We run robotics evenings for school pupils and need a small 3D printed tracked robot that they drive from another room by camera.
It must also measure distance ahead and to both sides, so that they can write their own steering programs.

1. Volume: two robots a year. Aim for €180 each in bought parts and material, without the camera and range sensor, which we supply.
2. Transport: no more than 270 mm long, 150 mm wide and 260 mm high, ready to drive. Mass up to 1.2 kg.
3. Ground: indoor hard floors and short carpet. It turns on the spot, climbs a 10° ramp, reaches 0.1 m/s on the level and straddles objects 20 mm high.
4. Camera: our wireless unit has a body of 56.5 x 34 x 25 mm, weighs 40 g and has its own cell. The lens sits at least 160 mm above the floor when level. It looks 80° to each side, 15° down and 20° up.
5. Range sensor: an HC-SR04 board, 45 x 20 mm, with a 15° beam. It sweeps 80° to each side and gets no floor echo within 2 m.
6. Control: from a PC by Bluetooth serial link.
7. Energy: 1.5 hours of mixed driving per charge. It charges on the robot from our 7.2 V NiMH charger, which has an XT30 lead. One switch cuts all drives.
8. Teaching: the moving parts stay in view while it runs.
9. Upkeep: pupils replace worn running gear with hand tools.
10. Maker: a one-person 3D printing workshop with a 250 x 210 mm bed and no machine tools. Circuit boards and catalogue parts can be ordered.

---

## What the brief turns into

I size for 1.2 kg, or 11.8 N.

- **Ramp:** 11.8 x sin 10° = 2.0 N, so 1.0 N a track.
- **Turning on the spot:** this is harder, because the tracks scrub sideways. No wheel presses on the track between the idlers, so the weight scrubs under these, at the corners of a rectangle of 150.6 x 111 mm, 187 mm across its diagonal. With friction of 0.8 on carpet, each track needs 0.8 x 11.8 / 2 x 150.6 / 187 = 3.8 N.
- **Stall:** a jammed track sets the strength of the running gear.

At two robots a year no mould pays. The work goes into parts that print without rework and into few kinds of bought part.

## Where the drive goes

| Choice | Taken | Alternative, and why it loses |
|---|---|---|
| Driven wheel | Raised sprocket over two ground idlers | A driven ground wheel has its axle at 31.7 mm. A 20 mm thick servo there hangs to 21.7 mm, and its mount uses up the 20 mm clearance. |
| Motors | Standard continuous servos | Gearmotors need driver circuits and a second kind of port. |
| Track | Printed links on nails | A bought belt fixes the loop length and can't be mended link by link. |
| Idler bearing | Printed planetary gear | Ball bearings add bought parts. A plain bore is simpler, but shows pupils nothing. |
| Track slack | Drive mount moves | A sprung wheel adds an arm, an axle and a spring a side. |

The sprocket axis lies 62.5 mm above the idlers. The battery pack, 29 mm high, then fits between the mounts and under the servos.

## Five axes, one size of servo

The cost aim decides this: all five axes take a standard 6 V servo with 0.4 N m at stall. I count on a third of that, 0.13 N m, for steady running.

| Axis | Needs | Has |
|---|---|---|
| Each track | 3.8 N, turning on carpet | 0.13 / 0.0297 m = 4.4 N steady, 13.5 N at stall |
| Tilt | 0.04 kg x 9.81 x 19 mm = 7.5 N mm for the camera, at 18° down | 130 N mm steady |
| Pan, sweep | Friction and inertia; both axes are upright | 130 N mm steady |

At 52 rpm and 18 links a turn, a track runs 18 x 10.3 x 52 / 60 = 161 mm/s unloaded.

No outer bearing supports a sprocket. Its horn therefore sits in a deep seat, 0.5 mm from the track's middle plane, and the pull acts only 6.5 mm beyond the servo's collar.

## Track and idlers

Each side has 55 links at 10.3 mm pitch, 23 mm wide and 4 mm thick. A 1.2 mm nail is glued in a link's two lugs and turns in the next link's barrel. The wheels' ribs reach into open windows, so the drive is in plain view.

Sun, five planets and ring have 8, 7 and 22 teeth of module 2. The herringbone holds them together without a cage, but such teeth can't be slid together, so each bearing is printed assembled with 0.25 mm of clearance. The sun is glued to a fixed hexagonal stub.

The stubs are worst loaded when a track stalls in reverse. The taut track wraps the front idler by 158° and pulls with 2 x 13.5 x sin 79° = 26.5 N, 7 mm from the shoulder. On a hexagon of 5.5 mm across flats that gives 26.5 x 7 / 17.3 = 11 MPa. The base prints flat, so this bends the stubs along their layers. Printed PLA takes some 40 MPa that way, enough even if the sharp corner at the shoulder doubles the stress.

Each drive mount stands on ridges at 1.5 mm pitch. They take the track's pull, and let the mount be set from 1.5 mm ahead to 9 mm back, about one link's length.

## Eyes above the tracks

A bridge 44 mm high spans the controller case and carries the camera's pan and tilt servos. The level lens sits 183 mm above the floor. A lower mast would reach 160 mm, but the case is 26 mm high and the leads need at least 12 mm above it.

The range sensor sweeps on its own servo at the nose, 104 mm up. Level, the lower edge of its beam would meet the floor at 104 / tan 7.5° = 0.8 m. Tipped up by 5°, it does so at 104 / tan 2.5° = 2.4 m.

## Pieces and how they are made

| Pieces | Material | Process | What it asks of the shape |
|---|---|---|---|
| Base | PLA | Filament printing, flat | 217 x 132 mm, inside the bed |
| Bridge | PLA | Filament printing, on end | One section throughout, no support |
| Drive mounts | PLA | Filament printing, flat | Layers lie along the track's pull |
| Servo holders, tilt holder | PLA | Filament printing, pocket up | Support under the flange ends only |
| Camera bracket | PLA | Filament printing, on edge | Layers run round its corner |
| Sensor hood | PLA | Filament printing, on its mouth | Support under the pedestal only |
| Case, switch box | PLA | Filament printing | Open sides up |
| Sprockets | PLA | Filament printing, outer face down | Stepped roof over the screw recess |
| Idlers | PLA | Filament printing, in place | Twisted free afterwards |
| Track links | PLA | Filament printing, tread down | Pin bores drilled to size |
| Controller board | FR4 | Ordered, then soldered | A tongue carries all the ports |

Bought parts are servos, nails, screws, connectors, switch, radio module, pack, strap, cable ties and the camera's pad. Pan and sweep use tapped aluminium servo arms.

## Power and leads

I budget 7 W: about 4 W for the drives at a third of stall, 2 W for the other servos and 1 W for the electronics. Six AA NiMH cells give 7.2 x 2 = 14.4 Wh, or 2.1 h before losses.

The XT30 socket and the switch share a box on the tail. To charge, the pack's plug is pulled from the socket and joined to the charger's lead. Servo leads stay in the open and plug in behind the bridge. The sensor cable has 180 mm free between two ties, for the sweep.

## Assembly and service

Case, mounts and drive servos go on the base first, then the nose servo and hood, then the bridge with its finished mast. Idlers and sprockets follow. Each track is nailed up as an open strip, wrapped round its wheels and closed with a last nail from outside. Pack and switch box go on last.

With the sprocket off, a closed track lifts away. The flexible glue on the stubs is meant to let a worn idler be pulled off.

## Check against the brief

| Target | Verdict |
|---|---|
| Cost €180 | Not costed. One servo size, nail pins and printed bearings serve it; parts, board and filament have to be priced before release. |
| 270 x 150 x 260 mm | Met with the camera facing ahead: about 250 long with the front lead loop and the sprockets set fully back, 135 wide, 230 high with the camera tipped down. With the camera turned left and tipped fully up, its antenna swings about 18 mm out over the right track's edge, which makes 153 wide; whether the limit covers that pose is to be asked of the buyer |
| 1.2 kg | To be tested; estimate 1.0 kg |
| 0.1 m/s | To be tested under load; 0.16 m/s unloaded |
| Turning, 10° ramp | Force suffices by calculation, 3.8 N of 4.4 N before track drag; grip on smooth hard floors missed, as PLA treads may slip there; grip elsewhere and track drag to be tested |
| Straddle 20 mm | Met: 25.7 mm under the lowest screw heads |
| Lens height, camera angles | Met: 183 mm; 90° to each side, 18° down, 26° up |
| Sweep, floor echo | Sweep met, 90° to each side; echo to be tested, 2.4 m by geometry |
| Bluetooth control | Serial link met by the radio module on the board; its reach through walls to another room is to be tested |
| 1.5 h | To be tested |
| Charging in place, one switch | Met |
| Parts in view | Met for tracks, wheels and idler gears; the servos' own gears are enclosed, which stays open until the buyer says whether they count |
| Hand tools | Met for sprockets and mounts, which are screwed; pulling glued idlers and nails by hand is to be tested |
| Printer bed | Met |

I accept these weak spots:

- An idler's rim can rock 2.8 mm sideways; it has 3.5 mm to the base.
- The drives have no encoders, so distance travelled isn't measured.
- Five stalled servos draw 5 A, all that the servo supply gives.
- Once tied, the sensor cable unplugs at the controller end only.

One more I can't accept, since the brief names hard floors: PLA treads may slip on smooth ones. Before release the links need a tread that grips. Its material, its thickness and its hold on the link have to be worked out, and turning has to be tested with it, as more grip means more scrub: the drives' steady 4.4 N turns the robot up to a friction of 0.8 x 4.4 / 3.8 = 0.9, less what track drag takes, so the tread has to stay below that. The model doesn't have this tread yet; its links still have the PLA one.

design.py (build123d, millimetres) builds the pieces and their assembly, and ends with product, the parts list, where each made piece names the folder of its shop programs. Its other words: bodies: what moves as one, the first standing still; joins: how the copies of a body hold; joints: a tree, each at 0 in the pose drawn; loops: pins that close a linkage; couples: gears, screws, belts and cables; rolls: how it runs on the floor; cables: drawn only; order: each copy with the way it comes from, and how far; show: about six seconds of the product at work; along: threaded on before the wire is fixed; yearly: how many are made in a year; spec: the ratings, loads, sizes and flows of such a product; drives: what moves each axis; tools: tool points with their payload. Part 1 of 2:

FILE: design.py
"""A printed tracked robot with a pan-and-tilt camera and a sweeping range sensor.

The nose points to -x, the left side to -y; the origin lies on the floor midway between the idlers.
"""
import cmath
import math

from build123d import *


LEFT, RIGHT = -1, 1
SIDES = (LEFT, RIGHT)
UP = (Align.CENTER, Align.CENTER, Align.MIN)
DOWN = (Align.CENTER, Align.CENTER, Align.MAX)

# Screws for plastics, and the conical pips that locate one print on another
SCREW_D, SCREW_PILOT, SCREW_CLEAR = 2.9, 2.4, 3.3
SMALL_D, SMALL_PILOT, SMALL_CLEAR = 2.2, 1.8, 2.4
TINY_D, TINY_PILOT, TINY_CLEAR = 1.7, 1.3, 2
PILOT_DEPTH, LONG_PILOT_DEPTH = 10, 15
PIP_D, PIP_H = 3.4, 1.2
FIT = 0.2  # room round a part that lies in a printed seat
LEAD_IN = 0.4
GRIP = 0.04  # a plug's spring contact is drawn as a socket this much smaller than its pin
ROOF_STEP = 0.3  # a roof with a hole in it is bridged in two steps, each two layers high

# Track
PITCH, LINKS = 10.3, 55
LINK_W, LINK_T, LINK_GAP = 23, 4, 0.3
WINDOW_W, BARREL_W, LINK_NOSE = 14.6, 17.8, 0.6
PIN_D, PIN_HEAD, PIN_HEAD_H = 1.2, 2.8, 0.4
LUG_BORE, BARREL_BORE = 1.25, 1.4  # a nail is glued in both lugs, and turns in the barrel
BARREL_SHIFT = 0.09  # of the bore toward the lugs, so that a taut track keeps its pitch
TRACK_Y = 55.5
FIRST_PIN = 4.1  # along the track from under the front axle
BEND_IN, BEND_BACK = 90, 15  # what a hinge allows when the track is off

# Sprockets and idler rings
TEETH, WHEEL_W, WHEEL_D = 18, 14, 59.8
SEAT_D, SEAT_OUT, TIP_R = 4.8, 0.35, 1.5
RIB_LEAD = 0.8  # the chamfered ends of the ribs find the links' windows
PITCH_R = PITCH / 2 / math.sin(math.pi / TEETH)
WHEELBASE = 150.6
AXLE_Z = LINK_T / 2 + PITCH_R
DRIVE_X, DRIVE_Z = 80.3, AXLE_Z + 62.5
SLOTS, SLOT_W, SLOT_FROM, SLOT_TO = 16, 3, 12.5, 23.5
HUB_SLOT_FROM, HUB_SLOT_TO, HUB_SLOT_ANGLE = 4.5, 10.5, 22.5
HUB_WEB, SLOT_DEPTH = 6, 11

# Herringbone gear bearing of the idlers
MODULE, PRESSURE_ANGLE, HELIX_ANGLE = 2, 30, 40
ADDENDUM, PLANET_ADDENDUM = 1.4, 1.1  # the planets' tips are 15.95 across, and two planets come no nearer than 16.1
SUN_TEETH, PLANET_TEETH, PLANETS = 8, 7, 5
RING_TEETH = SUN_TEETH + 2 * PLANET_TEETH
ORBIT_R = MODULE * (SUN_TEETH + PLANET_TEETH) / 2
GEAR_GAP = 0.25  # at each flank and tip; a ring can shift 0.7 along its radius, and its rim 2.8 sideways
STUB_AF, STUB_GAP = 5.5, 0.1

# Standard servo, with its 25-tooth spline and M3 centre screw
SERVO_L, SERVO_W, SERVO_DOWN, SERVO_UP = 40.4, 20, 26.7, 10
SERVO_SHAFT = 10.1  # from the middle of the case
EARS_L, EARS_W, EAR_T, EAR_HOLE, EAR_PITCH_X, EAR_PITCH_Y = 54.5, 18.6, 2.5, 4.2, 49.5, 10
CROWN_TOP, COLLAR_TOP, COLLAR_D = 12, 13.5, 13
SPLINE_D, SPLINE_ROOT, SPLINE_TEETH, SPLINE_TOP = 5.9, 5.4, 25, 17.5
CENTRE_SCREW_D, CENTRE_CLEAR, CENTRE_HEAD_CLEAR, CENTRE_DEPTH = 3, 3.4, 6.6, 5.5
SUNK_HEAD_D = 2.24 * CENTRE_SCREW_D  # ISO 10642
GROMMET_L, GROMMET_W, GROMMET_Z = 2, 5, 4 - SERVO_DOWN
POCKET_L, POCKET_W = 41, 20.6
HORN_T, HUB_D, HUB_H = 2, 9, 5.5
HORN_TOP = SPLINE_TOP + HORN_T
HORN_D, HORN_HOLES, HORN_SEAT = 21, [(0, 7.8), (0, -7.8)], 0.5
ARM_T, ARM_SEAT, ARM_HOLES = 4, 1.5, [(16, 0), (24, 0)]  # aluminium servo arm, tapped M3
ARM_L = ARM_HOLES[-1][0] + HUB_D / 2
EAR_HOLES = [(i * EAR_PITCH_X / 2, j * EAR_PITCH_Y / 2) for i in (-1, 1) for j in (-1, 1)]

# Base plate
BASE_FRONT, BASE_W, BASE_T, BASE_FRONT_R = -102, 90, 6, 10
TAIL_FROM, TAIL_W, BASE_REAR, BASE_REAR_R = 96, 76, 115, 14  # the tail passes between the tracks, 6 clear of each
WING_L, WING_SPAN, WING_R = 80, 132, 5
WING_HOLE_D, WING_HOLE_X, WING_HOLE_Y = 3, 10, 60
BASE_Z = AXLE_Z - STUB_AF / 2
DECK_Z = BASE_Z + BASE_T
SHOULDER_W = 10

# Bridge
BRIDGE_L, BRIDGE_W, BRIDGE_H, BRIDGE_T, BRIDGE_R = 60, 79, 44, 3.5, 6
FOOT_SPAN, FLARE_H = 98, 33
BRIDGE_PIPS = [(i * 10, j * 45) for i in (-1, 1) for j in (-1, 1)]
BRIDGE_SCREWS = [(i * 22, j * 41) for i in (-1, 1) for j in (-1, 1)]

# Servo holders
HOLDER_L, HOLDER_W, HOLDER_H, HOLDER_SILL = 43, 30.4, 28.2, 3.5
FLANGE_L, FLANGE_T, FLANGE_R, RIB_R = 60.6, 3.2, 1.5, 7
HOLDER_FLOOR, HOLDER_WALL = HOLDER_H - SERVO_DOWN - FIT, (HOLDER_W - POCKET_W) / 2
ARM_COVER = HOLDER_WALL - ARM_SEAT  # under the head of a screw into a servo arm
HOLDER_SCREWS = [(-6.5, j * 12.75) for j in (-1, 1)]
HOLDER_PIPS = [(6.5, j * 12.75) for j in (-1, 1)]
NOSE_X, MAST_X, MAST_Y = -91, -2, 5
TILT_SHIFT, TILT_FLOOR = 1.5, -17.5  # the tilt holder's floor, from the pan axis
TILT_TAB_W = 20

# Drive mounts
MOUNT_L, MOUNT_T, MOUNT_Y = 56, 12, 29.5
MOUNT_X = DRIVE_X - SERVO_SHAFT
MOUNT_AXIS = DRIVE_Z - DECK_Z
MOUNT_SCREWS, WASHER_D, WASHER_T = [(-20, 0), (20, 0)], 9, 0.8
RACK_PITCH, RACK_W, RACK_H, RACK_GAP, RACK_TEETH = 1.5, 7, 0.6, 0.1, 6  # ridges on the deck take the track's pull
TEETH_AHEAD, TEETH_BACK = 1, 6  # a mount is set by whole ridges, over the length of one link

# Camera bracket, in the frame of the tilt horn
BRACKET_L, BRACKET_T = 33, 5.5
SHELF_Z, SHELF_T, SHELF_L, SHELF_W, SHELF_R, SHELF_EDGE_R = 22.5, 4.5, 38, 35, 8, 1.5
GUSSET = 3

# Wireless camera
CAMERA_L, CAMERA_W, CAMERA_H, CAMERA_R = 56.5, 34, 25, 3.5
CAMERA_X, CAMERA_Y = -6.5, -16.5  # from the face of the tilt horn
RIDGE_D, RIDGE_H = 20, 1.8
LENS_D, LENS_L, LENS_GLASS_D, LENS_COLLAR_D, LENS_COLLAR_L = 17, 9.5, 11, 22, 2
LENS_Z, LENS_THREAD, LENS_THREAD_L = CAMERA_H / 2 + 1, 12, 6  # M12 x 0.5 lens mount
SMA_D, SMA_L, SPIGOT_D, SPIGOT_L = 6.35, 3, 4, 6  # SMA, 1/4-36
PAD_L, PAD_W, PAD_T = 24, 30, 2
ELBOW, ELBOW_OUT, ANTENNA_Y = 7, 9, -8
ANTENNA_D, ANTENNA_L, ANTENNA_LEAN = 7, 40, 22

# Sensor hood and HC-SR04 range sensor
HOOD_W, HOOD_H, HOOD_L, HOOD_T, HOOD_R = 50, 28, 22.5, 2.2, 5.5
HOOD_PITCH, HOOD_AHEAD, HOOD_LIFT, NOTCH_W, NOTCH_L = 5, 6.5, 7.5, 14, 11
HOOD_INNER_R, HOOD_EDGE_R = 2, 1
PEDESTAL_FROM, PEDESTAL_W = 5, 14  # behind the sweep axis
HOOD_TAB_W, HOOD_TIE_X = 8, 38.5  # behind the hood's mouth
SWEEP_POSE = 17
SONAR_W, SONAR_H, SONAR_T, SONAR_SET = 45, 20, 1.6, 8.5
CAN_D, CAN_L, CAN_PITCH = 16, 12, 26
SONAR_HOLES = [(i * 20.5, j * 8.3) for i in (-1, 1) for j in (-1, 1)]
SONAR_PINS_Y = -6

# Board case and controller
CASE_X, CASE_L, CASE_W, CASE_H, CASE_R = -13, 88, 66, 26, 2
CASE_WALL, CASE_FLOOR, TRAY_H, LIP_H = 2, 1.6, 7, 1.5
BAY_END, BAY_W = 61, 46  # the bay with the ports stands out behind the bridge, between the drive mounts
POST_D, CASE_SCREWS = 6.4, [(i * 39.8, j * 28.8) for i in (-1, 1) for j in (-1, 1)]
CASE_PIPS = [(-39.8, 0), (39.8, 0)]
VENTS, VENT_PITCH, VENT_W, VENT_L, VENT_X, VENT_Y = 8, 4.9, 3.7, 13.5, -31, 21
SLITS, SLIT_PITCH, SLIT_W, SLIT_L, SLIT_X, SLIT_Y = 5, 4.4, 1.6, 14.5, -32, -7
BOARD_L, BOARD_W, BOARD_T, BOARD_R, BOARD_GAP = 72, 58, 1.6, 2, 0.5
TONGUE_END, TONGUE_W = BAY_END - CASE_WALL - BOARD_GAP, BAY_W - 2 * (CASE_WALL + BOARD_GAP)  # the board's part in the bay
BOARD_Z = 14.5  # high enough that the plugs stand 6.6 out of the lid
BOARD_HOLES = [(i * 32.5, j * 25.5) for i in (-1, 1) for j in (-1, 1)]
GRID, HEADER_PIN, HEADER_HOLE, HEADER_UP, HEADER_DOWN = 2.54, 0.64, 1, 8.4, 2.8  # 0.1 inch pin header
PORT_X, FIRST_PORT_Y, PORT_PITCH = 53, -17.5, 2 * GRID
SERVO_NAMES = ("sweep", "left drive", "tilt", "pan", "right drive")
SONAR_AT, *SERVO_PORTS = [(PORT_X, FIRST_PORT_Y + k * PORT_PITCH) for k in range(1 + len(SERVO_NAMES))]
PLUG_H, PLUG_T, KEY_W, KEY_H, WINDOW_GAP = 14, 2.5, 1.2, 1, 0.25  # a plug passes its window one way round only
SERVO_PINS, SERVO_KEY, SONAR_PINS, SONAR_KEY = 3, -GRID, 4, 0  # pins in the row, and the key's place along it
INLET_AT, INLET_PITCH, INLET_PIN, INLET_HOLE, INLET_H = (51.5, 15.5), 3.96, 1.14, 1.7, 3.2  # JST VH
INLET_BACK, INLET_WALL, INLET_WALL_T = 4.8, 2, 1.7  # JST B2P-VH: from its pins to its back and to its keying wall, and that wall
INLET_L, INLET_GAP, LATCH_ROOM = 10.5, 0.5, 1  # the mated pair over its latch, and the room round it in the lid's window
RADIO_AT, RADIO_L, RADIO_W, RADIO_PINS = (-28.5, -16), 37, 16, 4  # HC-06
LAMP_AT, LAMP_WINDOW = (-27, 22), 4
LID_TIE_AT = (30, -8)

# Supply
CELL_D, PACK_L, PACK_X = 14.5, 51, 76  # six welded cells IEC R6 (AA), three by two
PACK_W, PACK_H = 3 * CELL_D, 2 * CELL_D
STRAP_W, STRAP_T = 12, 1.2
BOX_L, BOX_W, BOX_H, BOX_ROOM = 12, 46, 24, 32  # the switch box on the tail
BOX_X = BASE_REAR - BOX_L / 2
BOX_SCREWS, BOX_PIPS = [(2, j * 19.5) for j in (-1, 1)], [(-3, j * 19.5) for j in (-1, 1)]
SWITCH_Y, SWITCH_PANEL, LEAD_SLOT_Y = -9, 3, 1.5
XT_Y, XT_L, XT_W, XT_H, XT_PITCH, XT_CUP, XT_DEPTH, XT_GRIP = 10.5, 10.2, 5.2, 9.4, 5, 4.3, 5.5, 7  # XT30
SWITCH_L, SWITCH_W, SWITCH_H, BUSH_D, BUSH_H, SWITCH_PIVOT, SWITCH_TILT = 13.2, 7.9, 9.7, 6, 9, 6.9, 12.5
SWITCH_LUGS, LUG_L = (-4.7, 0), 4.2

# Leads
CORE_D, WIRE_D, SONAR_CABLE_D, SLEEVE_D = 1.2, 1.6, 3.2, 4.6
POWER_PLUG_H, POWER_PLUG_T = 13.3, 6.3
TIE_WEB, TIE_W, TIE_T = 5, 2.5, 1


# ---------------------------------------------------------------- shared features

def ribbed_wheel():
    """The blank of a sprocket or idler, with a seat for a barrel on +x."""
    with BuildPart() as wheel:
        with BuildSketch() as rim:
            Circle(WHEEL_D / 2)
            with PolarLocations(PITCH_R + SEAT_OUT, TEETH):
                Circle(SEAT_D / 2, mode=Mode.SUBTRACT)
            fillet([v for v in rim.vertices() if abs(math.hypot(v.X, v.Y) - WHEEL_D / 2) < 0.01], TIP_R)
        extrude(amount=WHEEL_W / 2, both=True)
        with BuildSketch(Plane.XZ):
            with Locations(*[(WHEEL_D / 2, j * WHEEL_W / 2) for j in (-1, 1)]):
                RegularPolygon(RIB_LEAD, 4)
        revolve(axis=Axis.Z, mode=Mode.SUBTRACT)
    return wheel.part


def rack(teeth, gap):
    """Ridges across x with hipped ends, which stand on z = 0."""
    with BuildPart() as ridges:
        for place in GridLocations(RACK_PITCH, 0, teeth, 1).local_locations:
            with BuildSketch():
                with Locations(place):
                    Rectangle(RACK_PITCH + 2 * gap - 0.1, RACK_W + 2 * gap)
            extrude(amount=RACK_H + gap, taper=45)
    return ridges.part


def arm_outline(gap):
    """A servo arm along +x."""
    with BuildSketch() as arm:
        SlotCenterPoint((ARM_HOLES[-1][0] / 2, 0), ARM_HOLES[-1], HUB_D + 2 * gap)
    return arm.sketch


def plug_outline(pins, key, gap):
    """A row of sockets along x, with its key on the -y face."""
    with BuildSketch() as outline:
        Rectangle(pins * GRID + 2 * gap, PLUG_T + 2 * gap)
        with Locations((key, -PLUG_T / 2)):
            Rectangle(KEY_W + 2 * gap, 2 * (KEY_H + gap))
    return outline.sketch


def xt30_outline(gap):
    """The two cut corners mark the minus pole, at +y."""
    with BuildSketch() as outline:
        Rectangle(XT_W + 2 * gap, XT_L + 2 * gap)
        chamfer(outline.vertices().group_by(Axis.Y)[-1], 1.4)
    return outline.sketch


def case_outline(inset):
    """The case with its bay, so far inside the outer faces."""
    with BuildSketch() as outline:
        Rectangle(CASE_L - 2 * inset, CASE_W - 2 * inset)
        Rectangle(BAY_END - inset, BAY_W - 2 * inset, align=(Align.MIN, Align.CENTER))
        if inset < CASE_R:
            fillet(outline.vertices(), CASE_R - inset)
    return outline.sketch


def lip_outline(inset, longer):
    """Where the tray's lip runs: along both sides and both ends, clear of the posts."""
    with BuildSketch() as outline:
        Rectangle(CASE_L - 2 * POST_D - 4 + longer, CASE_W - 2 * inset)
        with Locations(((BAY_END - CASE_L / 2) / 2, 0)):
            Rectangle(BAY_END + CASE_L / 2 - 2 * inset, BAY_W - 2 * POST_D + longer)
    return outline.sketch


def gear_outline(teeth, dedendum, addendum, grow):
    """Involute teeth, the first on +x; grow moves each flank, root and tip outward by that much."""
    alpha, pitch_r = math.radians(PRESSURE_ANGLE), MODULE * teeth / 2
    base_r = pitch_r * math.cos(alpha)
    root_r, tip_r = pitch_r - dedendum + grow, pitch_r + addendum + grow

    def half_tooth(r):
        lean = math.acos(min(base_r / r, 1))
        return math.pi / 2 / teeth + grow / base_r + math.tan(alpha) - alpha - math.tan(lean) + lean

    def spot(r, angle):
        return r * math.cos(angle), r * math.sin(angle)

    radii = (root_r, pitch_r, tip_r)
    with BuildSketch() as gear:
        with BuildLine():
            for k in range(teeth):
                middle, following = 2 * math.pi * k / teeth, 2 * math.pi * (k + 1) / teeth
                rising = [spot(r, middle - half_tooth(r)) for r in radii]
                falling = [spot(r, middle + half_tooth(r)) for r in reversed(radii)]
                ThreePointArc(*rising)
                Line(rising[-1], falling[0])
                ThreePointArc(*falling)
                Line(falling[-1], spot(root_r, following - half_tooth(root_r)))
        make_face()
    return gear.face()


def herringbone(teeth, hand, dedendum, addendum, grow):
    """Two helical halves that meet on z = 0."""
    twist = hand * math.degrees(WHEEL_W * math.tan(math.radians(HELIX_ANGLE)) / (MODULE * teeth))
    outline = gear_outline(teeth, dedendum, addendum, grow)
    with BuildPart() as gear:
        add(Solid.extrude_linear_with_rotation(outline, (0, 0, 0), (0, 0, WHEEL_W / 2), twist))
        mirror(about=Plane.XY)
    return gear.part


def spline_outline():
    corners = [cmath.rect((SPLINE_ROOT if k % 2 else SPLINE_D) / 2, math.pi * k / SPLINE_TEETH) for k in range(2 * SPLINE_TEETH)]
    with BuildSketch() as spline:
        Polygon(*[(c.real, c.imag) for c in corners], align=None)
    return spline.sketch


def facing(x, y, z, side, turn=0):
    """A frame whose z points to that side; turn lifts its x from the rear toward the top."""
    return Plane((x, y, z), x_dir=(math.cos(math.radians(turn)), 0, math.sin(math.radians(turn))), z_dir=(0, side, 0)).location


def moved_by(places, x, y=0, turn=1):
    return [(x + turn * u, y + turn * v) for u, v in places]


def pin_row(pins, at=(0, 0)):
    return moved_by([((k - (pins - 1) / 2) * GRID, 0) for k in range(pins)], *at)


INLET_PINS = [(0, j * INLET_PITCH / 2) for j in (1, -1)]
XT_POLES = [(0, j * XT_PITCH / 2) for j in (-1, 1)]  # plus, minus


# ---------------------------------------------------------------- printed pieces

def make_base():
    with BuildPart() as base:
        with BuildSketch() as plan:
            with Locations(((BASE_FRONT + TAIL_FROM) / 2, 0)):
                Rectangle(TAIL_FROM - BASE_FRONT, BASE_W)
            fillet(plan.vertices().group_by(Axis.X)[0], BASE_FRONT_R)
            chamfer(plan.vertices().group_by(Axis.X)[-1], (BASE_W - TAIL_W) / 2)
            Rectangle(BASE_REAR, TAIL_W, align=(Align.MIN, Align.CENTER))
            fillet(plan.vertices().group_by(Axis.X)[-1], BASE_REAR_R)
            RectangleRounded(WING_L, WING_SPAN, WING_R)
            with GridLocations(WHEELBASE, 0, 2, 1):  # shoulders that the suns stop on
                Rectangle(SHOULDER_W, 2 * TRACK_Y - WHEEL_W)
        extrude(amount=BASE_T)
        with BuildPart() as stubs:
            with BuildSketch(Plane.XZ):
                with Locations(*[(i * WHEELBASE / 2, STUB_AF / 2) for i in (-1, 1)]):
                    RegularPolygon(STUB_AF / 2, 6, major_radius=False)
            extrude(amount=TRACK_Y + WHEEL_W / 2, both=True)
            chamfer(stubs.faces().filter_by(Axis.Y).edges(), LEAD_IN)
        mount_screws = [place for side in SIDES for place in moved_by(MOUNT_SCREWS, MOUNT_X, side * MOUNT_Y)]
        with BuildSketch():
            with Locations(*BRIDGE_SCREWS, *moved_by(CASE_SCREWS, CASE_X)):
                Circle(SCREW_CLEAR / 2)
            with Locations(*moved_by(mount_screws, (TEETH_BACK - TEETH_AHEAD) * RACK_PITCH / 2)):
                SlotCenterToCenter((TEETH_BACK + TEETH_AHEAD) * RACK_PITCH, SCREW_CLEAR)
            with Locations(*moved_by(HOLDER_SCREWS, NOSE_X, turn=-1), *moved_by(BOX_SCREWS, BOX_X)):
                Circle(SMALL_CLEAR / 2)
            with GridLocations(2 * WING_HOLE_X, 2 * WING_HOLE_Y, 2, 2):
                Circle(WING_HOLE_D / 2)
            with Locations(*[(PACK_X + i * (PACK_L + STRAP_T) / 2, 0) for i in (-1, 1)]):  # slots for the battery strap
                SlotOverall(STRAP_W + 4, STRAP_T + 1, rotation=90)
        extrude(amount=BASE_T, mode=Mode.SUBTRACT)
        seats = BRIDGE_PIPS + moved_by(CASE_PIPS, CASE_X) + moved_by(HOLDER_PIPS, NOSE_X, turn=-1) + moved_by(BOX_PIPS, BOX_X)
        with Locations(*[(x, y, BASE_T) for x, y in seats]):
            Cone(PIP_D / 2, PIP_D / 2 - PIP_H, PIP_H, align=UP)
        with Locations(*[(MOUNT_X, side * MOUNT_Y, BASE_T) for side in SIDES]):
            add(rack(RACK_TEETH, 0))
    return base.part


def make_bridge():
    leg, top = BRIDGE_W / 2, BRIDGE_H
    with BuildPart() as bridge:
        with BuildSketch(Plane.YZ) as arch:
            with BuildLine():
                Polyline((leg, FLARE_H), (leg, top), (0, top), (0, top - BRIDGE_T), (leg - BRIDGE_T, top - BRIDGE_T), (leg - BRIDGE_T, 0), (FOOT_SPAN / 2, 0))
                TangentArc((leg, FLARE_H), (FOOT_SPAN / 2, 0), tangent=(0, -1))
            make_face()
            fillet([v for v in arch.vertices() if (Vector(v) - Vector(leg, top)).length < 0.01], BRIDGE_R)
            fillet([v for v in arch.vertices() if (Vector(v) - Vector(leg - BRIDGE_T, top - BRIDGE_T)).length < 0.01], BRIDGE_R - BRIDGE_T)
            mirror(about=Plane.YZ)
        extrude(amount=BRIDGE_L / 2, both=True)
        with Locations(*BRIDGE_SCREWS):
            Cylinder(SCREW_PILOT / 2, PILOT_DEPTH, align=UP, mode=Mode.SUBTRACT)
        with Locations(*BRIDGE_PIPS):  # the locating holes run out through the flare
            Cylinder(SCREW_PILOT / 2, FLARE_H, align=UP, mode=Mode.SUBTRACT)
            Cone(PIP_D / 2 + FIT, PIP_D / 2 - PIP_H, PIP_H + FIT, align=UP, mode=Mode.SUBTRACT)
        with Locations(*[(x, y, top) for x, y in moved_by(HOLDER_SCREWS, MAST_X, MAST_Y)]):
            Hole(SMALL_CLEAR / 2, BRIDGE_T)
        with Locations(*[(x, y, top) for x, y in moved_by(HOLDER_PIPS, MAST_X, MAST_Y)]):
            Cone(PIP_D / 2, PIP_D / 2 - PIP_H, PIP_H, align=UP)
    return bridge.part


def holder_body(pilot_depth):
    """Two ribbed walls on a floor, with a flange for the servo's ears and a window at each end."""
    under = HOLDER_H - FLANGE_T
    with BuildPart() as holder:
        with BuildSketch(Plane.XZ) as wall:
            Rectangle(HOLDER_L, HOLDER_H, align=(Align.CENTER, Align.MIN))
            with Locations((0, under)):
                Rectangle(FLANGE_L, FLANGE_T, align=(Align.CENTER, Align.MIN))
            fillet([v for v in wall.vertices() if abs(v.Y - under) < 0.01 and abs(v.X) < HOLDER_L / 2 + 0.01], RIB_R)
        extrude(amount=HOLDER_W / 2, both=True)
        fillet(holder.edges().filter_by(Axis.Z).filter_by(lambda e: abs(e.center().X) > FLANGE_L / 2 - 0.01), FLANGE_R)
        chamfer(holder.edges().group_by(Axis.Z)[0], LEAD_IN)
        with Locations((0, 0, HOLDER_FLOOR)):
            Box(POCKET_L, POCKET_W, HOLDER_H, align=UP, mode=Mode.SUBTRACT)
        chamfer(holder.faces().sort_by(Axis.Z)[-1].inner_wires()[0].edges(), LEAD_IN)
        with Locations((0, 0, HOLDER_SILL)):
            Box(FLANGE_L, POCKET_W, under - HOLDER_SILL, align=UP, mode=Mode.SUBTRACT)
        with Locations((POCKET_L / 2, 0, HOLDER_H)):  # lets the lead's grommet pass
            Box(2 * GROMMET_L + FIT, GROMMET_W + 2 * FIT, FLANGE_T, align=DOWN, mode=Mode.SUBTRACT)
        with Locations(*[(x, y, HOLDER_H) for x, y in EAR_HOLES]):
            Hole(SCREW_PILOT / 2, FLANGE_T)
        with Locations(*HOLDER_SCREWS):
            Cylinder(SMALL_PILOT / 2, pilot_depth, align=UP, mode=Mode.SUBTRACT)
    return holder.part


def make_servo_holder():
    with BuildPart() as holder:
        add(holder_body(PILOT_DEPTH + 1))
        with Locations(*HOLDER_PIPS):
            Cone(PIP_D / 2 + FIT, PIP_D / 2 - PIP_H, PIP_H + FIT, align=UP, mode=Mode.SUBTRACT)
    return holder.part


def make_tilt_holder():
    """The pan servo's arm keys into the +y wall, and is screwed to a tab that is open from above."""
    seat = Plane((-TILT_SHIFT, HOLDER_W / 2, -TILT_FLOOR), x_dir=(0, 0, 1), z_dir=(0, -1, 0))
    with BuildPart() as holder:
        add(holder_body(HOLDER_FLOOR))
        with BuildSketch(seat) as tab:
            Rectangle(ARM_L, TILT_TAB_W, align=(Align.MIN, Align.CENTER))
            fillet(tab.vertices().group_by(Axis.X)[-1], TILT_TAB_W / 2 - 1)
        extrude(amount=HOLDER_WALL)
        with BuildSketch(seat):
            add(arm_outline(FIT))
            Rectangle(ARM_L, HUB_D + 2 * FIT, align=(Align.MIN, Align.CENTER))
        extrude(amount=ARM_SEAT, mode=Mode.SUBTRACT)
        with Locations(seat.offset(HOLDER_WALL)):
            Hole(CENTRE_HEAD_CLEAR / 2, HOLDER_WALL)
            with Locations(*ARM_HOLES):
                CounterSinkHole(CENTRE_CLEAR / 2, SUNK_HEAD_D / 2, HOLDER_WALL, counter_sink_angle=90)
    return holder.part


def make_drive_mount():
    top = MOUNT_AXIS + SERVO_W / 2
    with BuildPart() as mount:
        Box(MOUNT_L, MOUNT_T, top, align=UP)
        with Locations((0, 0, MOUNT_AXIS - SERVO_W / 2 - FIT)):
            Box(POCKET_L, MOUNT_T, SERVO_W + FIT, align=UP, mode=Mode.SUBTRACT)
        chamfer(mount.edges().filter_by(Axis.Y).group_by(Axis.Z)[-1], LEAD_IN)
        with BuildSketch(Plane.XZ):
            with Locations(*moved_by(EAR_HOLES, 0, MOUNT_AXIS)):
                Circle(SCREW_PILOT / 2)
        extrude(amount=MOUNT_T / 2, both=True, mode=Mode.SUBTRACT)
        with Locations(*MOUNT_SCREWS):
            Cylinder(SCREW_PILOT / 2, LONG_PILOT_DEPTH, align=UP, mode=Mode.SUBTRACT)
        add(rack(RACK_TEETH + 2 * TEETH_BACK, RACK_GAP), mode=Mode.SUBTRACT)
    return mount.part


SPROCKET_SEAT = MOUNT_Y + MOUNT_T / 2 + HORN_TOP - TRACK_Y  # where the horn bears, from the middle


def make_sprocket():
    with BuildPart() as sprocket:
        add(ribbed_wheel())
        with BuildSketch(Plane.XY.offset(WHEEL_W / 2)):
            with PolarLocations((SLOT_FROM + SLOT_TO) / 2, SLOTS, HUB_SLOT_ANGLE):
                SlotOverall(SLOT_TO - SLOT_FROM, SLOT_W)
            with PolarLocations((HUB_SLOT_FROM + HUB_SLOT_TO) / 2, 1, HUB_SLOT_ANGLE):
                SlotOverall(HUB_SLOT_TO - HUB_SLOT_FROM, SLOT_W)
            Circle(CENTRE_CLEAR / 2)
        extrude(amount=-SLOT_DEPTH, mode=Mode.SUBTRACT)
        with Locations((0, 0, SPROCKET_SEAT)):  # seat for the horn
            Cylinder(HORN_D / 2 + FIT, WHEEL_W, align=DOWN, mode=Mode.SUBTRACT)
            with Locations(*HORN_HOLES):
                Cylinder(SMALL_PILOT / 2, HUB_WEB, align=UP, mode=Mode.SUBTRACT)
        with Locations((0, 0, SPROCKET_SEAT + HUB_WEB)):
            Cylinder(CENTRE_HEAD_CLEAR / 2, WHEEL_W, align=UP, mode=Mode.SUBTRACT)
            for steps, width in enumerate((CENTRE_HEAD_CLEAR - 1, CENTRE_CLEAR + FIT), 1):
                Box(CENTRE_CLEAR + FIT, width, steps * ROOF_STEP, align=DOWN, mode=Mode.SUBTRACT)
    return sprocket.part


def make_idler_ring():
    with BuildPart() as ring:
        add(ribbed_wheel())
        add(herringbone(RING_TEETH, -1, ADDENDUM, PLANET_ADDENDUM, GEAR_GAP / 2), mode=Mode.SUBTRACT)
    return ring.part


def make_idler_planet():
    with BuildPart() as planet:
        add(herringbone(PLANET_TEETH, -1, ADDENDUM, PLANET_ADDENDUM, -GEAR_GAP / 2))
    return planet.part


def make_idler_sun():
    with BuildPart() as sun:
        add(herringbone(SUN_TEETH, 1, PLANET_ADDENDUM, ADDENDUM, -GEAR_GAP / 2))
        with BuildSketch():
            RegularPolygon(STUB_AF / 2 + STUB_GAP, 6, major_radius=False)
        extrude(amount=WHEEL_W / 2, both=True, mode=Mode.SUBTRACT)
        for way in (0, -1):
            chamfer(sun.faces().sort_by(Axis.Z)[way].inner_wires()[0].edges(), LEAD_IN)
    return sun.part


def make_track_link():
    """The barrel lies on the y axis, the lugs one pitch along +x; the flat tread faces +z."""
    clear = LINK_T / 2 + LINK_GAP
    with BuildPart() as link:
        with BuildSketch(Plane.XZ) as side_view:
            with Locations((PITCH / 2, 0)):
                Rectangle(PITCH + LINK_T, LINK_T)
            fillet(side_view.vertices().group_by(Axis.Y)[0], LINK_T / 2 - 0.01)
            chamfer(side_view.vertices().group_by(Axis.Y)[-1], LINK_NOSE)
        extrude(amount=LINK_W / 2, both=True)
        with BuildSketch():
            with Locations((PITCH - clear, 0)):  # fork for the next barrel
                Rectangle(PITCH, BARREL_W + 2 * LINK_GAP, align=(Align.MIN, Align.CENTER))
            with Locations((LINK_T / 2, 0)):  # window for a tooth
                Rectangle(PITCH, WINDOW_W, align=(Align.MIN, Align.CENTER))
            with Locations(*[(clear, side * (BARREL_W + LINK_W) / 2) for side in SIDES]):  # room for the last lugs
                Rectangle(PITCH, LINK_W, align=(Align.MAX, Align.CENTER))
        extrude(amount=LINK_T / 2, both=True, mode=Mode.SUBTRACT)
        with BuildSketch(Plane.XZ):  # the barrel is round where the teeth bear
            Rectangle(LINK_T, LINK_T / 2, align=(Align.MIN, Align.MAX))
            Circle(LINK_T / 2, mode=Mode.SUBTRACT)
        extrude(amount=WINDOW_W / 2, both=True, mode=Mode.SUBTRACT)
        with BuildSketch(Plane.XZ):
            with Locations((BARREL_SHIFT, 0)):
                Circle(BARREL_BORE / 2)
            with Locations((PITCH, 0)):
                Circle(LUG_BORE / 2)
        extrude(amount=LINK_W / 2, both=True, mode=Mode.SUBTRACT)
    return link.part


def make_camera_bracket():
    """The horn bears on z = 0; the shelf lies toward -y and reaches back along -z."""
    with BuildPart() as bracket:
        with BuildSketch(Plane.XZ.offset(SHELF_Z)) as shelf:
            with Locations((-BRACKET_L / 2, -SHELF_W)):
                Rectangle(SHELF_L, SHELF_W + BRACKET_T - HORN_SEAT, align=(Align.MIN, Align.MIN))
            fillet(shelf.vertices().group_by(Axis.Y)[0], SHELF_R)
        extrude(amount=SHELF_T)
        fillet(bracket.faces().filter_by(Axis.Y).edges() - bracket.edges().group_by(Axis.Z)[-1], SHELF_EDGE_R)
        with BuildSketch(Plane.XY.offset(-HORN_SEAT)) as cheek:
            with Locations((0, -SHELF_Z - SHELF_T)):
                Rectangle(BRACKET_L, SHELF_Z + SHELF_T + HORN_D / 2 + 2, align=(Align.CENTER, Align.MIN))
            fillet(cheek.vertices().group_by(Axis.Y)[-1], HORN_D / 2)
        extrude(amount=BRACKET_T)
        with BuildSketch(Plane.YZ):  # gusset
            with Locations((GUSSET - SHELF_Z, -HORN_SEAT - GUSSET)):
                Rectangle(GUSSET + SHELF_T, GUSSET, align=(Align.MAX, Align.MIN))
                Circle(GUSSET, mode=Mode.SUBTRACT)
        extrude(amount=BRACKET_L / 2, both=True)
        Cylinder(HORN_D / 2 + FIT, HORN_SEAT, align=DOWN, mode=Mode.SUBTRACT)
        Cylinder(CENTRE_HEAD_CLEAR / 2, BRACKET_T, align=UP, mode=Mode.SUBTRACT)
        with Locations(*HORN_HOLES):
            Cylinder(SMALL_PILOT / 2, BRACKET_T, align=UP, mode=Mode.SUBTRACT)
    return bracket.part


# The hood is built from the middle of its front opening, x to the rear; this is that frame on the sweep horn.
HOOD_ON_HORN = Pos(-HOOD_AHEAD, 0, HOOD_LIFT) * Rot(0, HOOD_PITCH, 0) * Pos(0, 0, HOOD_H / 2)


def make_sensor_hood():
    horn = Plane(HOOD_ON_HORN.inverse())
    boss_r, boss_l = 5.3, 4.5
    with BuildSketch(Plane.YZ) as bore:
        RectangleRounded(HOOD_W - 2 * HOOD_T, HOOD_H - 2 * HOOD_T, HOOD_INNER_R)
    with BuildPart() as hood:
        with BuildSketch(Plane.YZ):
            RectangleRounded(HOOD_W, HOOD_H, HOOD_R)
        extrude(amount=HOOD_L)
        fillet(hood.edges().group_by(Axis.X)[0], HOOD_EDGE_R)
        extrude(bore.sketch, amount=HOOD_L, mode=Mode.SUBTRACT)
        chamfer(hood.faces().sort_by(Axis.X)[-1].inner_wires()[0].edges(), LEAD_IN)
        with BuildPart():  # pedestal that straddles the servo's arm, and reaches out behind the roof
            with BuildSketch(horn.offset(-ARM_SEAT)):
                with Locations((PEDESTAL_FROM, 0)):
                    Rectangle(ARM_L - PEDESTAL_FROM, PEDESTAL_W, align=(Align.MIN, Align.CENTER))
            extrude(amount=HOOD_LIFT + ARM_SEAT)
            extrude(bore.sketch, amount=HOOD_TIE_X, mode=Mode.SUBTRACT)
        with BuildSketch(Plane.XY.offset(-HOOD_H / 2)):  # waisted tab that the cable is tied to
            Rectangle(HOOD_TIE_X + 2 * TIE_W, HOOD_TAB_W, align=(Align.MIN, Align.CENTER))
            with BuildSketch(mode=Mode.SUBTRACT) as waist:
                with Locations(*[(HOOD_TIE_X, j * HOOD_TAB_W / 2) for j in (-1, 1)]):
                    Rectangle(2 * TIE_W + 0.5, HOOD_TAB_W - TIE_WEB)
                chamfer(waist.vertices(), 1.4)
        extrude(amount=HOOD_T)
        with BuildPart():  # corner bosses for the sensor
            with Locations(Plane.YZ.offset(SONAR_SET - boss_l)):
                with GridLocations(SONAR_W, SONAR_H + 1, 2, 2):
                    Cylinder(boss_r, boss_l, align=UP)
                    Cone(1.1, boss_r, SONAR_SET - boss_l, align=DOWN)
            extrude(bore.sketch, amount=HOOD_L, mode=Mode.INTERSECT)
        with Locations(Plane.YZ.offset(SONAR_SET)):
            with Locations(*SONAR_HOLES):
                Hole(TINY_PILOT / 2, SONAR_SET)
        with BuildSketch(Plane.XY.offset(-HOOD_H / 2)):  # notch round the centre screw
            RectangleRounded(2 * NOTCH_L, NOTCH_W, 3)
        extrude(amount=HOOD_T, mode=Mode.SUBTRACT)
        with Locations(horn):
            Box(2 * ARM_L, HUB_D + 2 * FIT, ARM_SEAT, align=DOWN, mode=Mode.SUBTRACT)
            with Locations((*ARM_HOLES[-1], ARM_COVER)):
                CounterSinkHole(CENTRE_CLEAR / 2, SUNK_HEAD_D / 2, ARM_COVER, counter_sink_angle=90)
                Cylinder(SUNK_HEAD_D / 2 + FIT, HOOD_LIFT, align=UP, mode=Mode.SUBTRACT)
    return hood.part


def make_case_tray():
    with BuildPart() as tray:
        extrude(case_outline(0), amount=TRAY_H)
        with BuildSketch(Plane.XY.offset(TRAY_H)):  # lip that locates the lid
            add(lip_outline((CASE_WALL + FIT) / 2, 0))
        extrude(amount=LIP_H)
        with BuildSketch(Plane.XY.offset(CASE_FLOOR)):
            add(case_outline(CASE_WALL))
        extrude(amount=TRAY_H, mode=Mode.SUBTRACT)
        with Locations((PORT_X - 3 * GRID, 0)):  # rib that carries the board where plugs are pushed on
            Box(CASE_WALL, BAY_W - 2 * POST_D, BOARD_Z, align=UP)
        with Locations(*CASE_SCREWS):
            Cylinder(POST_D / 2, TRAY_H, align=UP)
            Cylinder(SCREW_CLEAR / 2, TRAY_H, align=UP, mode=Mode.SUBTRACT)
        with Locations(*BOARD_HOLES):
            Cylinder(2.6, BOARD_Z, align=UP)
            Cone(4, 2.6, TRAY_H, align=UP)
            Cylinder(SMALL_PILOT / 2, BOARD_Z, align=UP, mode=Mode.SUBTRACT)
        with Locations(*CASE_PIPS):
            Cylinder(POST_D / 2, 2 * PIP_H + FIT, align=UP)
            Cone(PIP_D / 2 + FIT, PIP_D / 2 - PIP_H, PIP_H + FIT, align=UP, mode=Mode.SUBTRACT)
    return tray.part


def make_case_lid():
    height = CASE_H - TRAY_H
    with BuildPart() as lid:
        extrude(case_outline(0), amount=height)
        chamfer(lid.edges().group_by(Axis.Z)[-1], 0.6)
        extrude(case_outline(CASE_WALL), amount=height - CASE_FLOOR, mode=Mode.SUBTRACT)
        extrude(lip_outline((CASE_WALL - FIT) / 2, 1), amount=LIP_H + FIT, mode=Mode.SUBTRACT)  # rebate
        with Locations(*CASE_SCREWS):
            Cylinder(POST_D / 2, height - CASE_FLOOR, align=UP)
            Cylinder(SCREW_PILOT / 2, PILOT_DEPTH, align=UP, mode=Mode.SUBTRACT)
        with BuildSketch(Plane.XY.offset(height)):
            with Locations(*[(VENT_X + k * VENT_PITCH, VENT_Y) for k in range(VENTS)]):
                Rectangle(VENT_W, VENT_L)
            with Locations(*[(SLIT_X, SLIT_Y - k * SLIT_PITCH) for k in range(SLITS)]):
                SlotOverall(SLIT_L, SLIT_W)
            with Locations(*SERVO_PORTS):  # keyed windows for the plugs
                add(plug_outline(SERVO_PINS, SERVO_KEY, WINDOW_GAP))
            with Locations(SONAR_AT):
                add(plug_outline(SONAR_PINS, SONAR_KEY, WINDOW_GAP))
            with Locations(moved_by([INLET_AT], -INLET_BACK - INLET_GAP)):  # window for the JST VH plug
                RectangleRounded(INLET_GAP + INLET_L + LATCH_ROOM, 2 * (INLET_PITCH + INLET_GAP), INLET_GAP, align=(Align.MIN, Align.CENTER))
            with Locations(LID_TIE_AT):  # slots for the tie of the sensor's cable
                with GridLocations(TIE_WEB + TIE_T + 1, 0, 2, 1):
                    Rectangle(TIE_T + 1, TIE_W + 1)
        extrude(amount=-CASE_FLOOR, mode=Mode.SUBTRACT)
        with Locations(Location((-CASE_L / 2, LAMP_AT[1], BOARD_Z + BOARD_T + LAMP_WINDOW / 2 - TRAY_H), (0, 90, 0))):  # the blue lamp shines out here
            Cylinder(LAMP_WINDOW / 2, CASE_WALL, align=UP, mode=Mode.SUBTRACT)
    return lid.part


def make_switch_box():
    """Open below, where the deck closes it; the leads are laid into the slot in its front."""
    room_l, socket_z = SWITCH_W + 2 * FIT, BOX_H - XT_H
    with BuildPart() as box:
        with BuildSketch():
            RectangleRounded(BOX_L, BOX_W, CASE_R)
        extrude(amount=BOX_H)
        chamfer(box.edges().group_by(Axis.Z)[-1], LEAD_IN)
        Box(room_l, BOX_ROOM, socket_z - CASE_WALL, align=UP, mode=Mode.SUBTRACT)
        with Locations((0, -BOX_ROOM / 2)):  # its walls keep the switch from turning
            Box(room_l, BOX_ROOM / 2 + LEAD_SLOT_Y + WIRE_D, BOX_H - SWITCH_PANEL, align=(Align.CENTER, Align.MIN, Align.MIN), mode=Mode.SUBTRACT)
        with Locations((0, SWITCH_Y, BOX_H)):
            Hole(BUSH_D / 2 + FIT, SWITCH_PANEL)
        with BuildSketch(Plane.XY.offset(socket_z)):  # the socket stops on a ledge at each end
            with Locations((0, XT_Y)):
                add(xt30_outline(FIT / 2))
        extrude(amount=XT_H, mode=Mode.SUBTRACT)
        with Locations((0, XT_Y)):
            Box(XT_W + FIT, XT_L - 2, socket_z, align=UP, mode=Mode.SUBTRACT)
        with Locations((0, LEAD_SLOT_Y)):
            Box(BOX_L / 2, WIRE_D + FIT, BOX_H, align=(Align.MAX, Align.CENTER, Align.MIN), mode=Mode.SUBTRACT)
        with Locations(*BOX_SCREWS):
            Cylinder(SMALL_PILOT / 2, PILOT_DEPTH, align=UP, mode=Mode.SUBTRACT)
        with Locations(*BOX_PIPS):
            Cone(PIP_D / 2 + FIT, PIP_D / 2 - PIP_H, PIP_H + FIT, align=UP, mode=Mode.SUBTRACT)
    return box.part


def board_outline():
    with BuildSketch() as outline:
        Rectangle(BOARD_L, BOARD_W)
        Rectangle(TONGUE_END, TONGUE_W, align=(Align.MIN, Align.CENTER))
        fillet(outline.vertices(), BOARD_R)
    return outline.sketch


def make_controller_board():
    with BuildPart() as board:
        with BuildSketch():
            add(board_outline())
            with Locations(*BOARD_HOLES):
                Circle(SMALL_CLEAR / 2, mode=Mode.SUBTRACT)
            with Locations(*[pin for port in SERVO_PORTS for pin in pin_row(SERVO_PINS, port)], *pin_row(SONAR_PINS, SONAR_AT), *pin_row(RADIO_PINS, RADIO_AT)):
                Circle(HEADER_HOLE / 2, mode=Mode.SUBTRACT)
            with Locations(*moved_by(INLET_PINS, *INLET_AT)):
                Circle(INLET_HOLE / 2, mode=Mode.SUBTRACT)
        extrude(amount=BOARD_T)
    return board.part


# ---------------------------------------------------------------- bought pieces

def make_servo_case():
    """The ears' underside lies on z = 0, the output on the z axis; the lead leaves at +x."""
    middle = -SERVO_SHAFT
    with BuildPart() as case:
        with BuildSketch(Plane.XY.offset(-SERVO_DOWN)):
            with Locations((middle, 0)):
                RectangleRounded(SERVO_L, SERVO_W, 1)
        extrude(amount=SERVO_DOWN + SERVO_UP)
        chamfer(case.edges().group_by(Axis.Z)[-1], 0.6)
        for z in (-3, 5 - SERVO_DOWN):  # seams between top, middle and bottom case
            with BuildSketch(Plane.XY.offset(z)):
                with Locations((middle, 0)):
                    Rectangle(SERVO_L + 1, SERVO_W + 1)
                    RectangleRounded(SERVO_L - 0.5, SERVO_W - 0.5, 1, mode=Mode.SUBTRACT)
            extrude(amount=0.25, mode=Mode.SUBTRACT)
        with BuildSketch():
            with Locations((middle, 0)):
                RectangleRounded(EARS_L, EARS_W, 1.5)
                with Locations(*EAR_HOLES):
                    Circle(EAR_HOLE / 2, mode=Mode.SUBTRACT)
        extrude(amount=EAR_T)
        with BuildSketch(Plane.XZ):  # webs on the ears
            with Locations((middle, EAR_T)):
                Trapezoid(EARS_L - 2, 3, 25, align=(Align.CENTER, Align.MIN))
        extrude(amount=0.8, both=True)
        with BuildSketch(Plane.XY.offset(SERVO_UP)):  # crown over the gears
            Circle(SERVO_W / 2 - 1)
            RectangleRounded(SERVO_L - 14, SERVO_W - 2.4, 1.5, align=(Align.MAX, Align.CENTER))
        extrude(amount=CROWN_TOP - SERVO_UP)
        Cylinder(COLLAR_D / 2, COLLAR_TOP, align=UP)
        with Locations((0, 0, COLLAR_TOP)):
            Hole(SPLINE_D / 2 + 0.05, 8)
        with Locations((middle + SERVO_L / 2, 0, GROMMET_Z)):
            Box(2 * GROMMET_L, GROMMET_W, 3)
        with Locations((middle, 0, -SERVO_DOWN)):  # the four case screws are drawn as their recesses
            with GridLocations(SERVO_L - 5, SERVO_W - 5, 2, 2):
                Cylinder(1.7, 0.8, align=UP, mode=Mode.SUBTRACT)
    return case.part


def make_servo_output():
    with BuildPart() as output:
        with Locations((0, 0, COLLAR_TOP - 8)):
            Cylinder(SPLINE_D / 2, 8.5, align=UP)
        with BuildSketch(Plane.XY.offset(HORN_TOP - HUB_H)):
            add(spline_outline())
        extrude(amount=HUB_H - HORN_T)
        with Locations((0, 0, SPLINE_TOP)):
            Hole(CENTRE_SCREW_D / 2, CENTRE_DEPTH)
    return output.part


def horn(plate, thickness, holes, hole_d):
    """A splined hub under a plate whose face lies on z = 0."""
    with BuildPart() as part:
        extrude(plate, amount=-thickness)
        Cylinder(HUB_D / 2, HUB_H, align=DOWN)
        with BuildSketch(Plane.XY.offset(-HUB_H)):
            add(spline_outline())
        extrude(amount=HUB_H - HORN_T, mode=Mode.SUBTRACT)
        with Locations((0, 0, -HUB_H)):
            Cone(SPLINE_D / 2 + FIT, SPLINE_ROOT / 2 - FIT, LEAD_IN + FIT, align=UP, mode=Mode.SUBTRACT)
        Hole(CENTRE_CLEAR / 2, HORN_T)
        with Locations(*holes):
            Hole(hole_d / 2, thickness)
    return part.part


def make_round_horn():
    return horn(Circle(HORN_D / 2), HORN_T, HORN_HOLES + [(y, x) for x, y in HORN_HOLES], SMALL_CLEAR)


def make_arm_horn():
    return horn(arm_outline(0), ARM_T, ARM_HOLES, CENTRE_SCREW_D)


def make_camera_body():
    """Stands on z = 0; the lens looks along -x."""
    with BuildPart() as body:
        with BuildSketch(Plane.YZ) as section:
            RectangleRounded(CAMERA_W, CAMERA_H, CAMERA_R, align=(Align.CENTER, Align.MIN))
            with Locations((0, CAMERA_H + RIDGE_H - RIDGE_D / 2)):
                Circle(RIDGE_D / 2)
            fillet([v for v in section.vertices() if abs(v.Y - CAMERA_H) < 0.01 and abs(v.X) < RIDGE_D / 2], 5)
        extrude(amount=CAMERA_L / 2, both=True)
        fillet(body.faces().filter_by(Axis.X).edges(), 1.2)
        with BuildSketch(Plane.YZ.offset(CAMERA_L / 2 - 3)):  # seam of the rear cap
            add(section.sketch)
            offset(amount=-0.3, mode=Mode.SUBTRACT)
        extrude(amount=0.3, mode=Mode.SUBTRACT)
        with Locations(Location((-CAMERA_L / 2 - LENS_COLLAR_L, 0, LENS_Z), (0, -90, 0))):
            Cone(LENS_COLLAR_D / 2, LENS_COLLAR_D / 2 - 1, LENS_COLLAR_L, align=DOWN)
            Hole(LENS_THREAD / 2, LENS_THREAD_L + 1)
        with Locations(Location((CAMERA_L / 2, ANTENNA_Y, CAMERA_H / 2), (0, 90, 0))):
            Cylinder(SMA_D / 2, SMA_L, align=UP)
    return body.part


def make_lens_ring():
    r = LENS_D / 2
    with BuildPart() as ring:
        with BuildSketch(Plane.XZ):
            Polygon((0, 0), (r, 0), (r, LENS_L - 1), (r - 1, LENS_L), (r - 1.8, LENS_L),
                    (LENS_GLASS_D / 2, LENS_L - 1.5), (LENS_GLASS_D / 2, LENS_L - 4), (0, LENS_L - 4), align=None)
            with Locations((r, LENS_L - 3.5), (r, LENS_L - 2)):  # grip grooves
                Circle(0.4, mode=Mode.SUBTRACT)
        revolve(axis=Axis.Z)
        Cylinder(LENS_THREAD / 2, LENS_THREAD_L, align=DOWN)
    return ring.part


def make_lens_glass():
    with BuildPart() as glass:
        with BuildSketch(Plane.XZ):
            with BuildLine():
                Polyline((0, 2.6), (0, 0), (LENS_GLASS_D / 2, 0), (LENS_GLASS_D / 2, 1.8))
                TangentArc((0, 2.6), (LENS_GLASS_D / 2, 1.8), tangent=(1, 0))
            make_face()
        revolve(axis=Axis.Z)
    return glass.part


def make_antenna_elbow():
    """SMA elbow; its nut lies against the camera at -x."""
    with BuildPart() as elbow:
        Box(ELBOW, ELBOW, ELBOW)
        chamfer(elbow.edges(), 0.4)
        with BuildSketch(Plane.YZ.offset(-ELBOW_OUT)):
            RegularPolygon(4, 6, major_radius=False)
        extrude(amount=SMA_L + 1)
        Cylinder(2.6, ELBOW_OUT, rotation=(0, -90, 0), align=UP)
        with Locations(Plane.YZ.offset(-ELBOW_OUT)):
            Cylinder(SMA_D / 2, SMA_L + 0.5, align=UP, mode=Mode.SUBTRACT)
        Cylinder(SPIGOT_D / 2, ELBOW / 2 + SPIGOT_L, align=UP)
    return elbow.part


def make_antenna():
    r = ANTENNA_D / 2
    with BuildPart() as whip:
        Cone(r + 0.3, r, ANTENNA_L, align=UP)
        fillet(whip.edges().group_by(Axis.Z)[-1], r - 1)
        with Locations(*[(0, 0, ANTENNA_L - z) for z in (5, 7.5)]):
            Torus(r + 0.15, 0.4, mode=Mode.SUBTRACT)
        Cylinder(SPIGOT_D / 2 + 0.05, SPIGOT_L + 1, align=UP, mode=Mode.SUBTRACT)
    return whip.part


def make_camera_pad():
    with BuildPart() as pad:
        with BuildSketch():
            RectangleRounded(PAD_L, PAD_W, 1)
        extrude(amount=PAD_T)
    return pad.part

def make_sonar_board():
    """The cans' side lies on z = 0; the four pins stand out behind, along +z."""
    with BuildPart() as board:
        with BuildSketch():
            Rectangle(SONAR_W, SONAR_H)
            with Locations(*SONAR_HOLES):
                Circle(TINY_CLEAR / 2, mode=Mode.SUBTRACT)
        extrude(amount=SONAR_T)
        with BuildSketch():  # crystal
            with Locations((0, 7.5)):
                SlotOverall(10, 4)
        extrude(amount=-3.2)
        with Locations(*[(x, 2, SONAR_T) for x in (-13, 0, 13)]):  # chips
            Box(4, 9, 1.5, align=UP)
        with Locations((0, SONAR_PINS_Y, SONAR_T)):
            Box(SONAR_PINS * GRID, GRID, GRID, align=UP)
            with Locations(*pin_row(SONAR_PINS)):
                Box(HEADER_PIN, HEADER_PIN, HEADER_UP, align=UP)
    return board.part


def make_sonar_can():
    with BuildPart() as can:
        Cylinder(CAN_D / 2, CAN_L, align=UP)
        fillet(can.edges().group_by(Axis.Z)[-1], 0.4)
        with Locations((0, 0, CAN_L)):
            Hole(CAN_D / 2 - 1.2, 1.5)
    return can.part


def make_sonar_mesh():
    with BuildPart() as mesh:
        Cylinder(CAN_D / 2 - 1.2, 0.5, align=UP)
    return mesh.part


def header(pins):
    """A row of square pins in a moulding that stands on z = 0."""
    with BuildPart() as part:
        Box(pins * GRID, GRID, GRID, align=UP)
        with BuildSketch(Plane.XY.offset(-HEADER_DOWN)):
            with Locations(*pin_row(pins)):
                Rectangle(HEADER_PIN, HEADER_PIN)
        extrude(amount=HEADER_DOWN + HEADER_UP)
    return part.part


def make_servo_header():
    return header(SERVO_PINS)


def make_sonar_header():
    return header(SONAR_PINS)


def plug(pins, key):
    """A push-on socket housing with a key along one face."""
    with BuildPart() as part:
        extrude(plug_outline(pins, key, 0), amount=PLUG_H)
        with Locations(*pin_row(pins)):
            Box(HEADER_PIN - GRIP, HEADER_PIN - GRIP, HEADER_UP - 1, align=UP, mode=Mode.SUBTRACT)
    return part.part


def make_servo_plug():
    return plug(SERVO_PINS, SERVO_KEY)


def make_sonar_plug():
    return plug(SONAR_PINS, SONAR_KEY)


def make_power_socket():
    with BuildPart() as socket:
        with Locations((INLET_WALL, 0, 0)):
            Box(INLET_BACK + INLET_WALL, 2 * INLET_PITCH, INLET_H, align=(Align.MAX, Align.CENTER, Align.MIN))
            Box(INLET_WALL_T, 1.5 * INLET_PITCH, 9.4, align=(Align.MIN, Align.CENTER, Align.MIN))  # keying wall
        with Locations(*[(x, y, -HEADER_DOWN) for x, y in INLET_PINS]):
            Box(INLET_PIN, INLET_PIN, HEADER_DOWN + 10.9, align=UP)
    return socket.part


def make_power_plug():
    front, latch = INLET_WALL - FIT / 2, INLET_L - INLET_BACK
    with BuildPart() as part:
        with Locations((front, 0, 0)):
            Box(POWER_PLUG_T, 2 * INLET_PITCH, POWER_PLUG_H, align=(Align.MAX, Align.CENTER, Align.MIN))
        chamfer(part.edges().filter_by(Axis.Z).group_by(Axis.X)[0], 0.8)
        with BuildSketch(Plane.XZ):  # the latch rocks on a web above the socket's wall
            with Locations((latch, 3.5)):
                Rectangle(1, POWER_PLUG_H - 3.5, align=(Align.MAX, Align.MIN))
            with Locations((front, 7.5)):
                Rectangle(latch - front, 1, align=(Align.MIN, Align.CENTER))
        extrude(amount=INLET_PITCH / 2, both=True)
        with Locations(*INLET_PINS):
            Box(INLET_PIN - GRIP, INLET_PIN - GRIP, 9, align=UP, mode=Mode.SUBTRACT)
    return part.part


def make_radio_module():
    """Stands on its four pins, and reaches along +y."""
    with BuildPart() as radio:
        Box(RADIO_PINS * GRID, GRID, GRID, align=UP)
        with Locations((0, RADIO_L / 2 - 2, GRID)):
            Box(RADIO_W, RADIO_L, 1.2, align=UP)
            with Locations((0, 4, 1.2)):
                Box(13, 27, 0.8, align=UP)
                Box(7, 7, 1.8, align=UP)
        with Locations(*[(x, y, -HEADER_DOWN) for x, y in pin_row(RADIO_PINS)]):
            Box(HEADER_PIN, HEADER_PIN, HEADER_DOWN + 2 * GRID, align=UP)
    return radio.part


def make_battery_pack():
    """The cells and their fuse lie undrawn in the sleeve"""
    with BuildPart() as pack:
        with BuildSketch(Plane.YZ):
            RectangleRounded(PACK_W, PACK_H, CELL_D / 2, align=(Align.CENTER, Align.MIN))
        extrude(amount=PACK_L / 2, both=True)
        fillet(pack.faces().filter_by(Axis.X).edges(), 1)
    return pack.part


def make_battery_socket():
    """The shroud's rim lies on z = 0, with two pins in it and their solder cups below."""
    with BuildPart() as socket:
        extrude(xt30_outline(0), amount=-XT_H)
        extrude(xt30_outline(-0.5), amount=-XT_DEPTH, mode=Mode.SUBTRACT)
        with Locations(*[(x, y, -1) for x, y in XT_POLES]):
            Cylinder(1, XT_H + XT_CUP - 1, align=DOWN)
    return socket.part


def make_battery_plug():
    with BuildPart() as part:
        extrude(xt30_outline(0), amount=XT_GRIP)
        extrude(xt30_outline(-0.6), amount=FIT - XT_DEPTH)
        with Locations(*XT_POLES):
            Cylinder(1 - GRIP / 2, XT_DEPTH, align=DOWN, mode=Mode.SUBTRACT)
    return part.part


def make_battery_strap():
    with BuildPart() as strap:
        with BuildSketch(Plane.XZ):
            RectangleRounded(PACK_L + 2 * STRAP_T, PACK_H + BASE_T + 2 * STRAP_T, STRAP_T)
            Rectangle(PACK_L, PACK_H + BASE_T, mode=Mode.SUBTRACT)
        extrude(amount=STRAP_W / 2, both=True)
    return strap.part


def make_cable_tie(web_t, cable_d):
    """Closed round a web that lies below z = 0 and a cable that runs along y on top of it."""
    with BuildPart() as tie:
        with BuildSketch(Plane.XZ):
            with Locations((0, (cable_d - web_t) / 2)):
                RectangleRounded(TIE_WEB + 2 * TIE_T, web_t + cable_d + 2 * TIE_T, TIE_T)
                Rectangle(TIE_WEB, web_t + cable_d, mode=Mode.SUBTRACT)
        extrude(amount=TIE_W / 2, both=True)
        with Locations((TIE_WEB / 2, 0, FIT)):  # head
            Box(3.6, 4.7, 4, align=(Align.MIN, Align.CENTER, Align.MIN))
    return tie.part


def make_switch_body():
    with BuildPart() as body:
        Box(SWITCH_L, SWITCH_W, SWITCH_H, align=DOWN)
        Cylinder(BUSH_D / 2, BUSH_H, align=UP)
        with Locations((0, 0, SWITCH_PIVOT - 2.2)):
            Cylinder(2.2, BUSH_H, align=UP, mode=Mode.SUBTRACT)
        with Locations(*[(x, 0, -SWITCH_H) for x in SWITCH_LUGS]):
            Box(0.8, 2, LUG_L, align=DOWN)
    return body.part


def make_switch_lever():
    with BuildPart() as lever:
        Sphere(2.16)
        Cone(1, 1.5, 11, align=UP)
        with Locations((0, 0, 11)):
            Sphere(1.5)
    return lever.part


def make_switch_nut():
    with BuildPart() as nut:
        with BuildSketch():
            RegularPolygon(4, 6, major_radius=False)
            Circle(BUSH_D / 2, mode=Mode.SUBTRACT)
        extrude(amount=2)
    return nut.part


def make_track_pin():
    """Drawn as it is after fitting, with its point snipped off flush with the link"""
    r = PIN_D / 2
    with BuildPart() as nail:
        with BuildSketch(Plane.XZ):
            Polygon((0, -LINK_W), (r - 0.1, -LINK_W), (r, 0.1 - LINK_W), (r, 0), (PIN_HEAD / 2, 0), (PIN_HEAD / 2, PIN_HEAD_H), (0, PIN_HEAD_H), align=None)
        revolve(axis=Axis.Z)
    return nail.part


def pan_screw(d, length, head_d, head_h, point, tip_d):
    """A cross-recessed pan head that bears on z = 0."""
    with BuildPart() as screw:
        with BuildSketch(Plane.XZ):
            with BuildLine():
                Polyline((0.3 * head_d, head_h), (0, head_h), (0, -length), (tip_d / 2, -length), (d / 2, point - length), (d / 2, 0), (head_d / 2, 0), (head_d / 2, head_h / 2))
                TangentArc((head_d / 2, head_h / 2), (0.3 * head_d, head_h), tangent=(0, 1))
            make_face()
        revolve(axis=Axis.Z)
        with BuildSketch(Plane.XY.offset(head_h)):
            Rectangle(head_d / 2, d / 4)
            Rectangle(d / 4, head_d / 2)
        extrude(amount=-0.6 * head_h, mode=Mode.SUBTRACT)
    return screw.part


def make_tapping_screw(length):
    return pan_screw(SCREW_D, length, 5.5, 2.4, 2.3, 0.6)


def make_mount_screw(length):
    """Its captive washer bears on z = 0."""
    with BuildPart() as screw:
        with Locations((0, 0, WASHER_T)):
            add(make_tapping_screw(length))
        Cylinder(WASHER_D / 2, WASHER_T, align=UP)
    return screw.part


def make_small_screw(length):
    return pan_screw(SMALL_D, length, 4.2, 1.8, 1.8, 0.4)


def make_tiny_screw(length):
    return pan_screw(TINY_D, length, 3.2, 1.4, 1.4, 0.3)


def make_sprocket_screw(length):
    return pan_screw(CENTRE_SCREW_D, length, 5.6, 2.4, 0.4, 2.3)
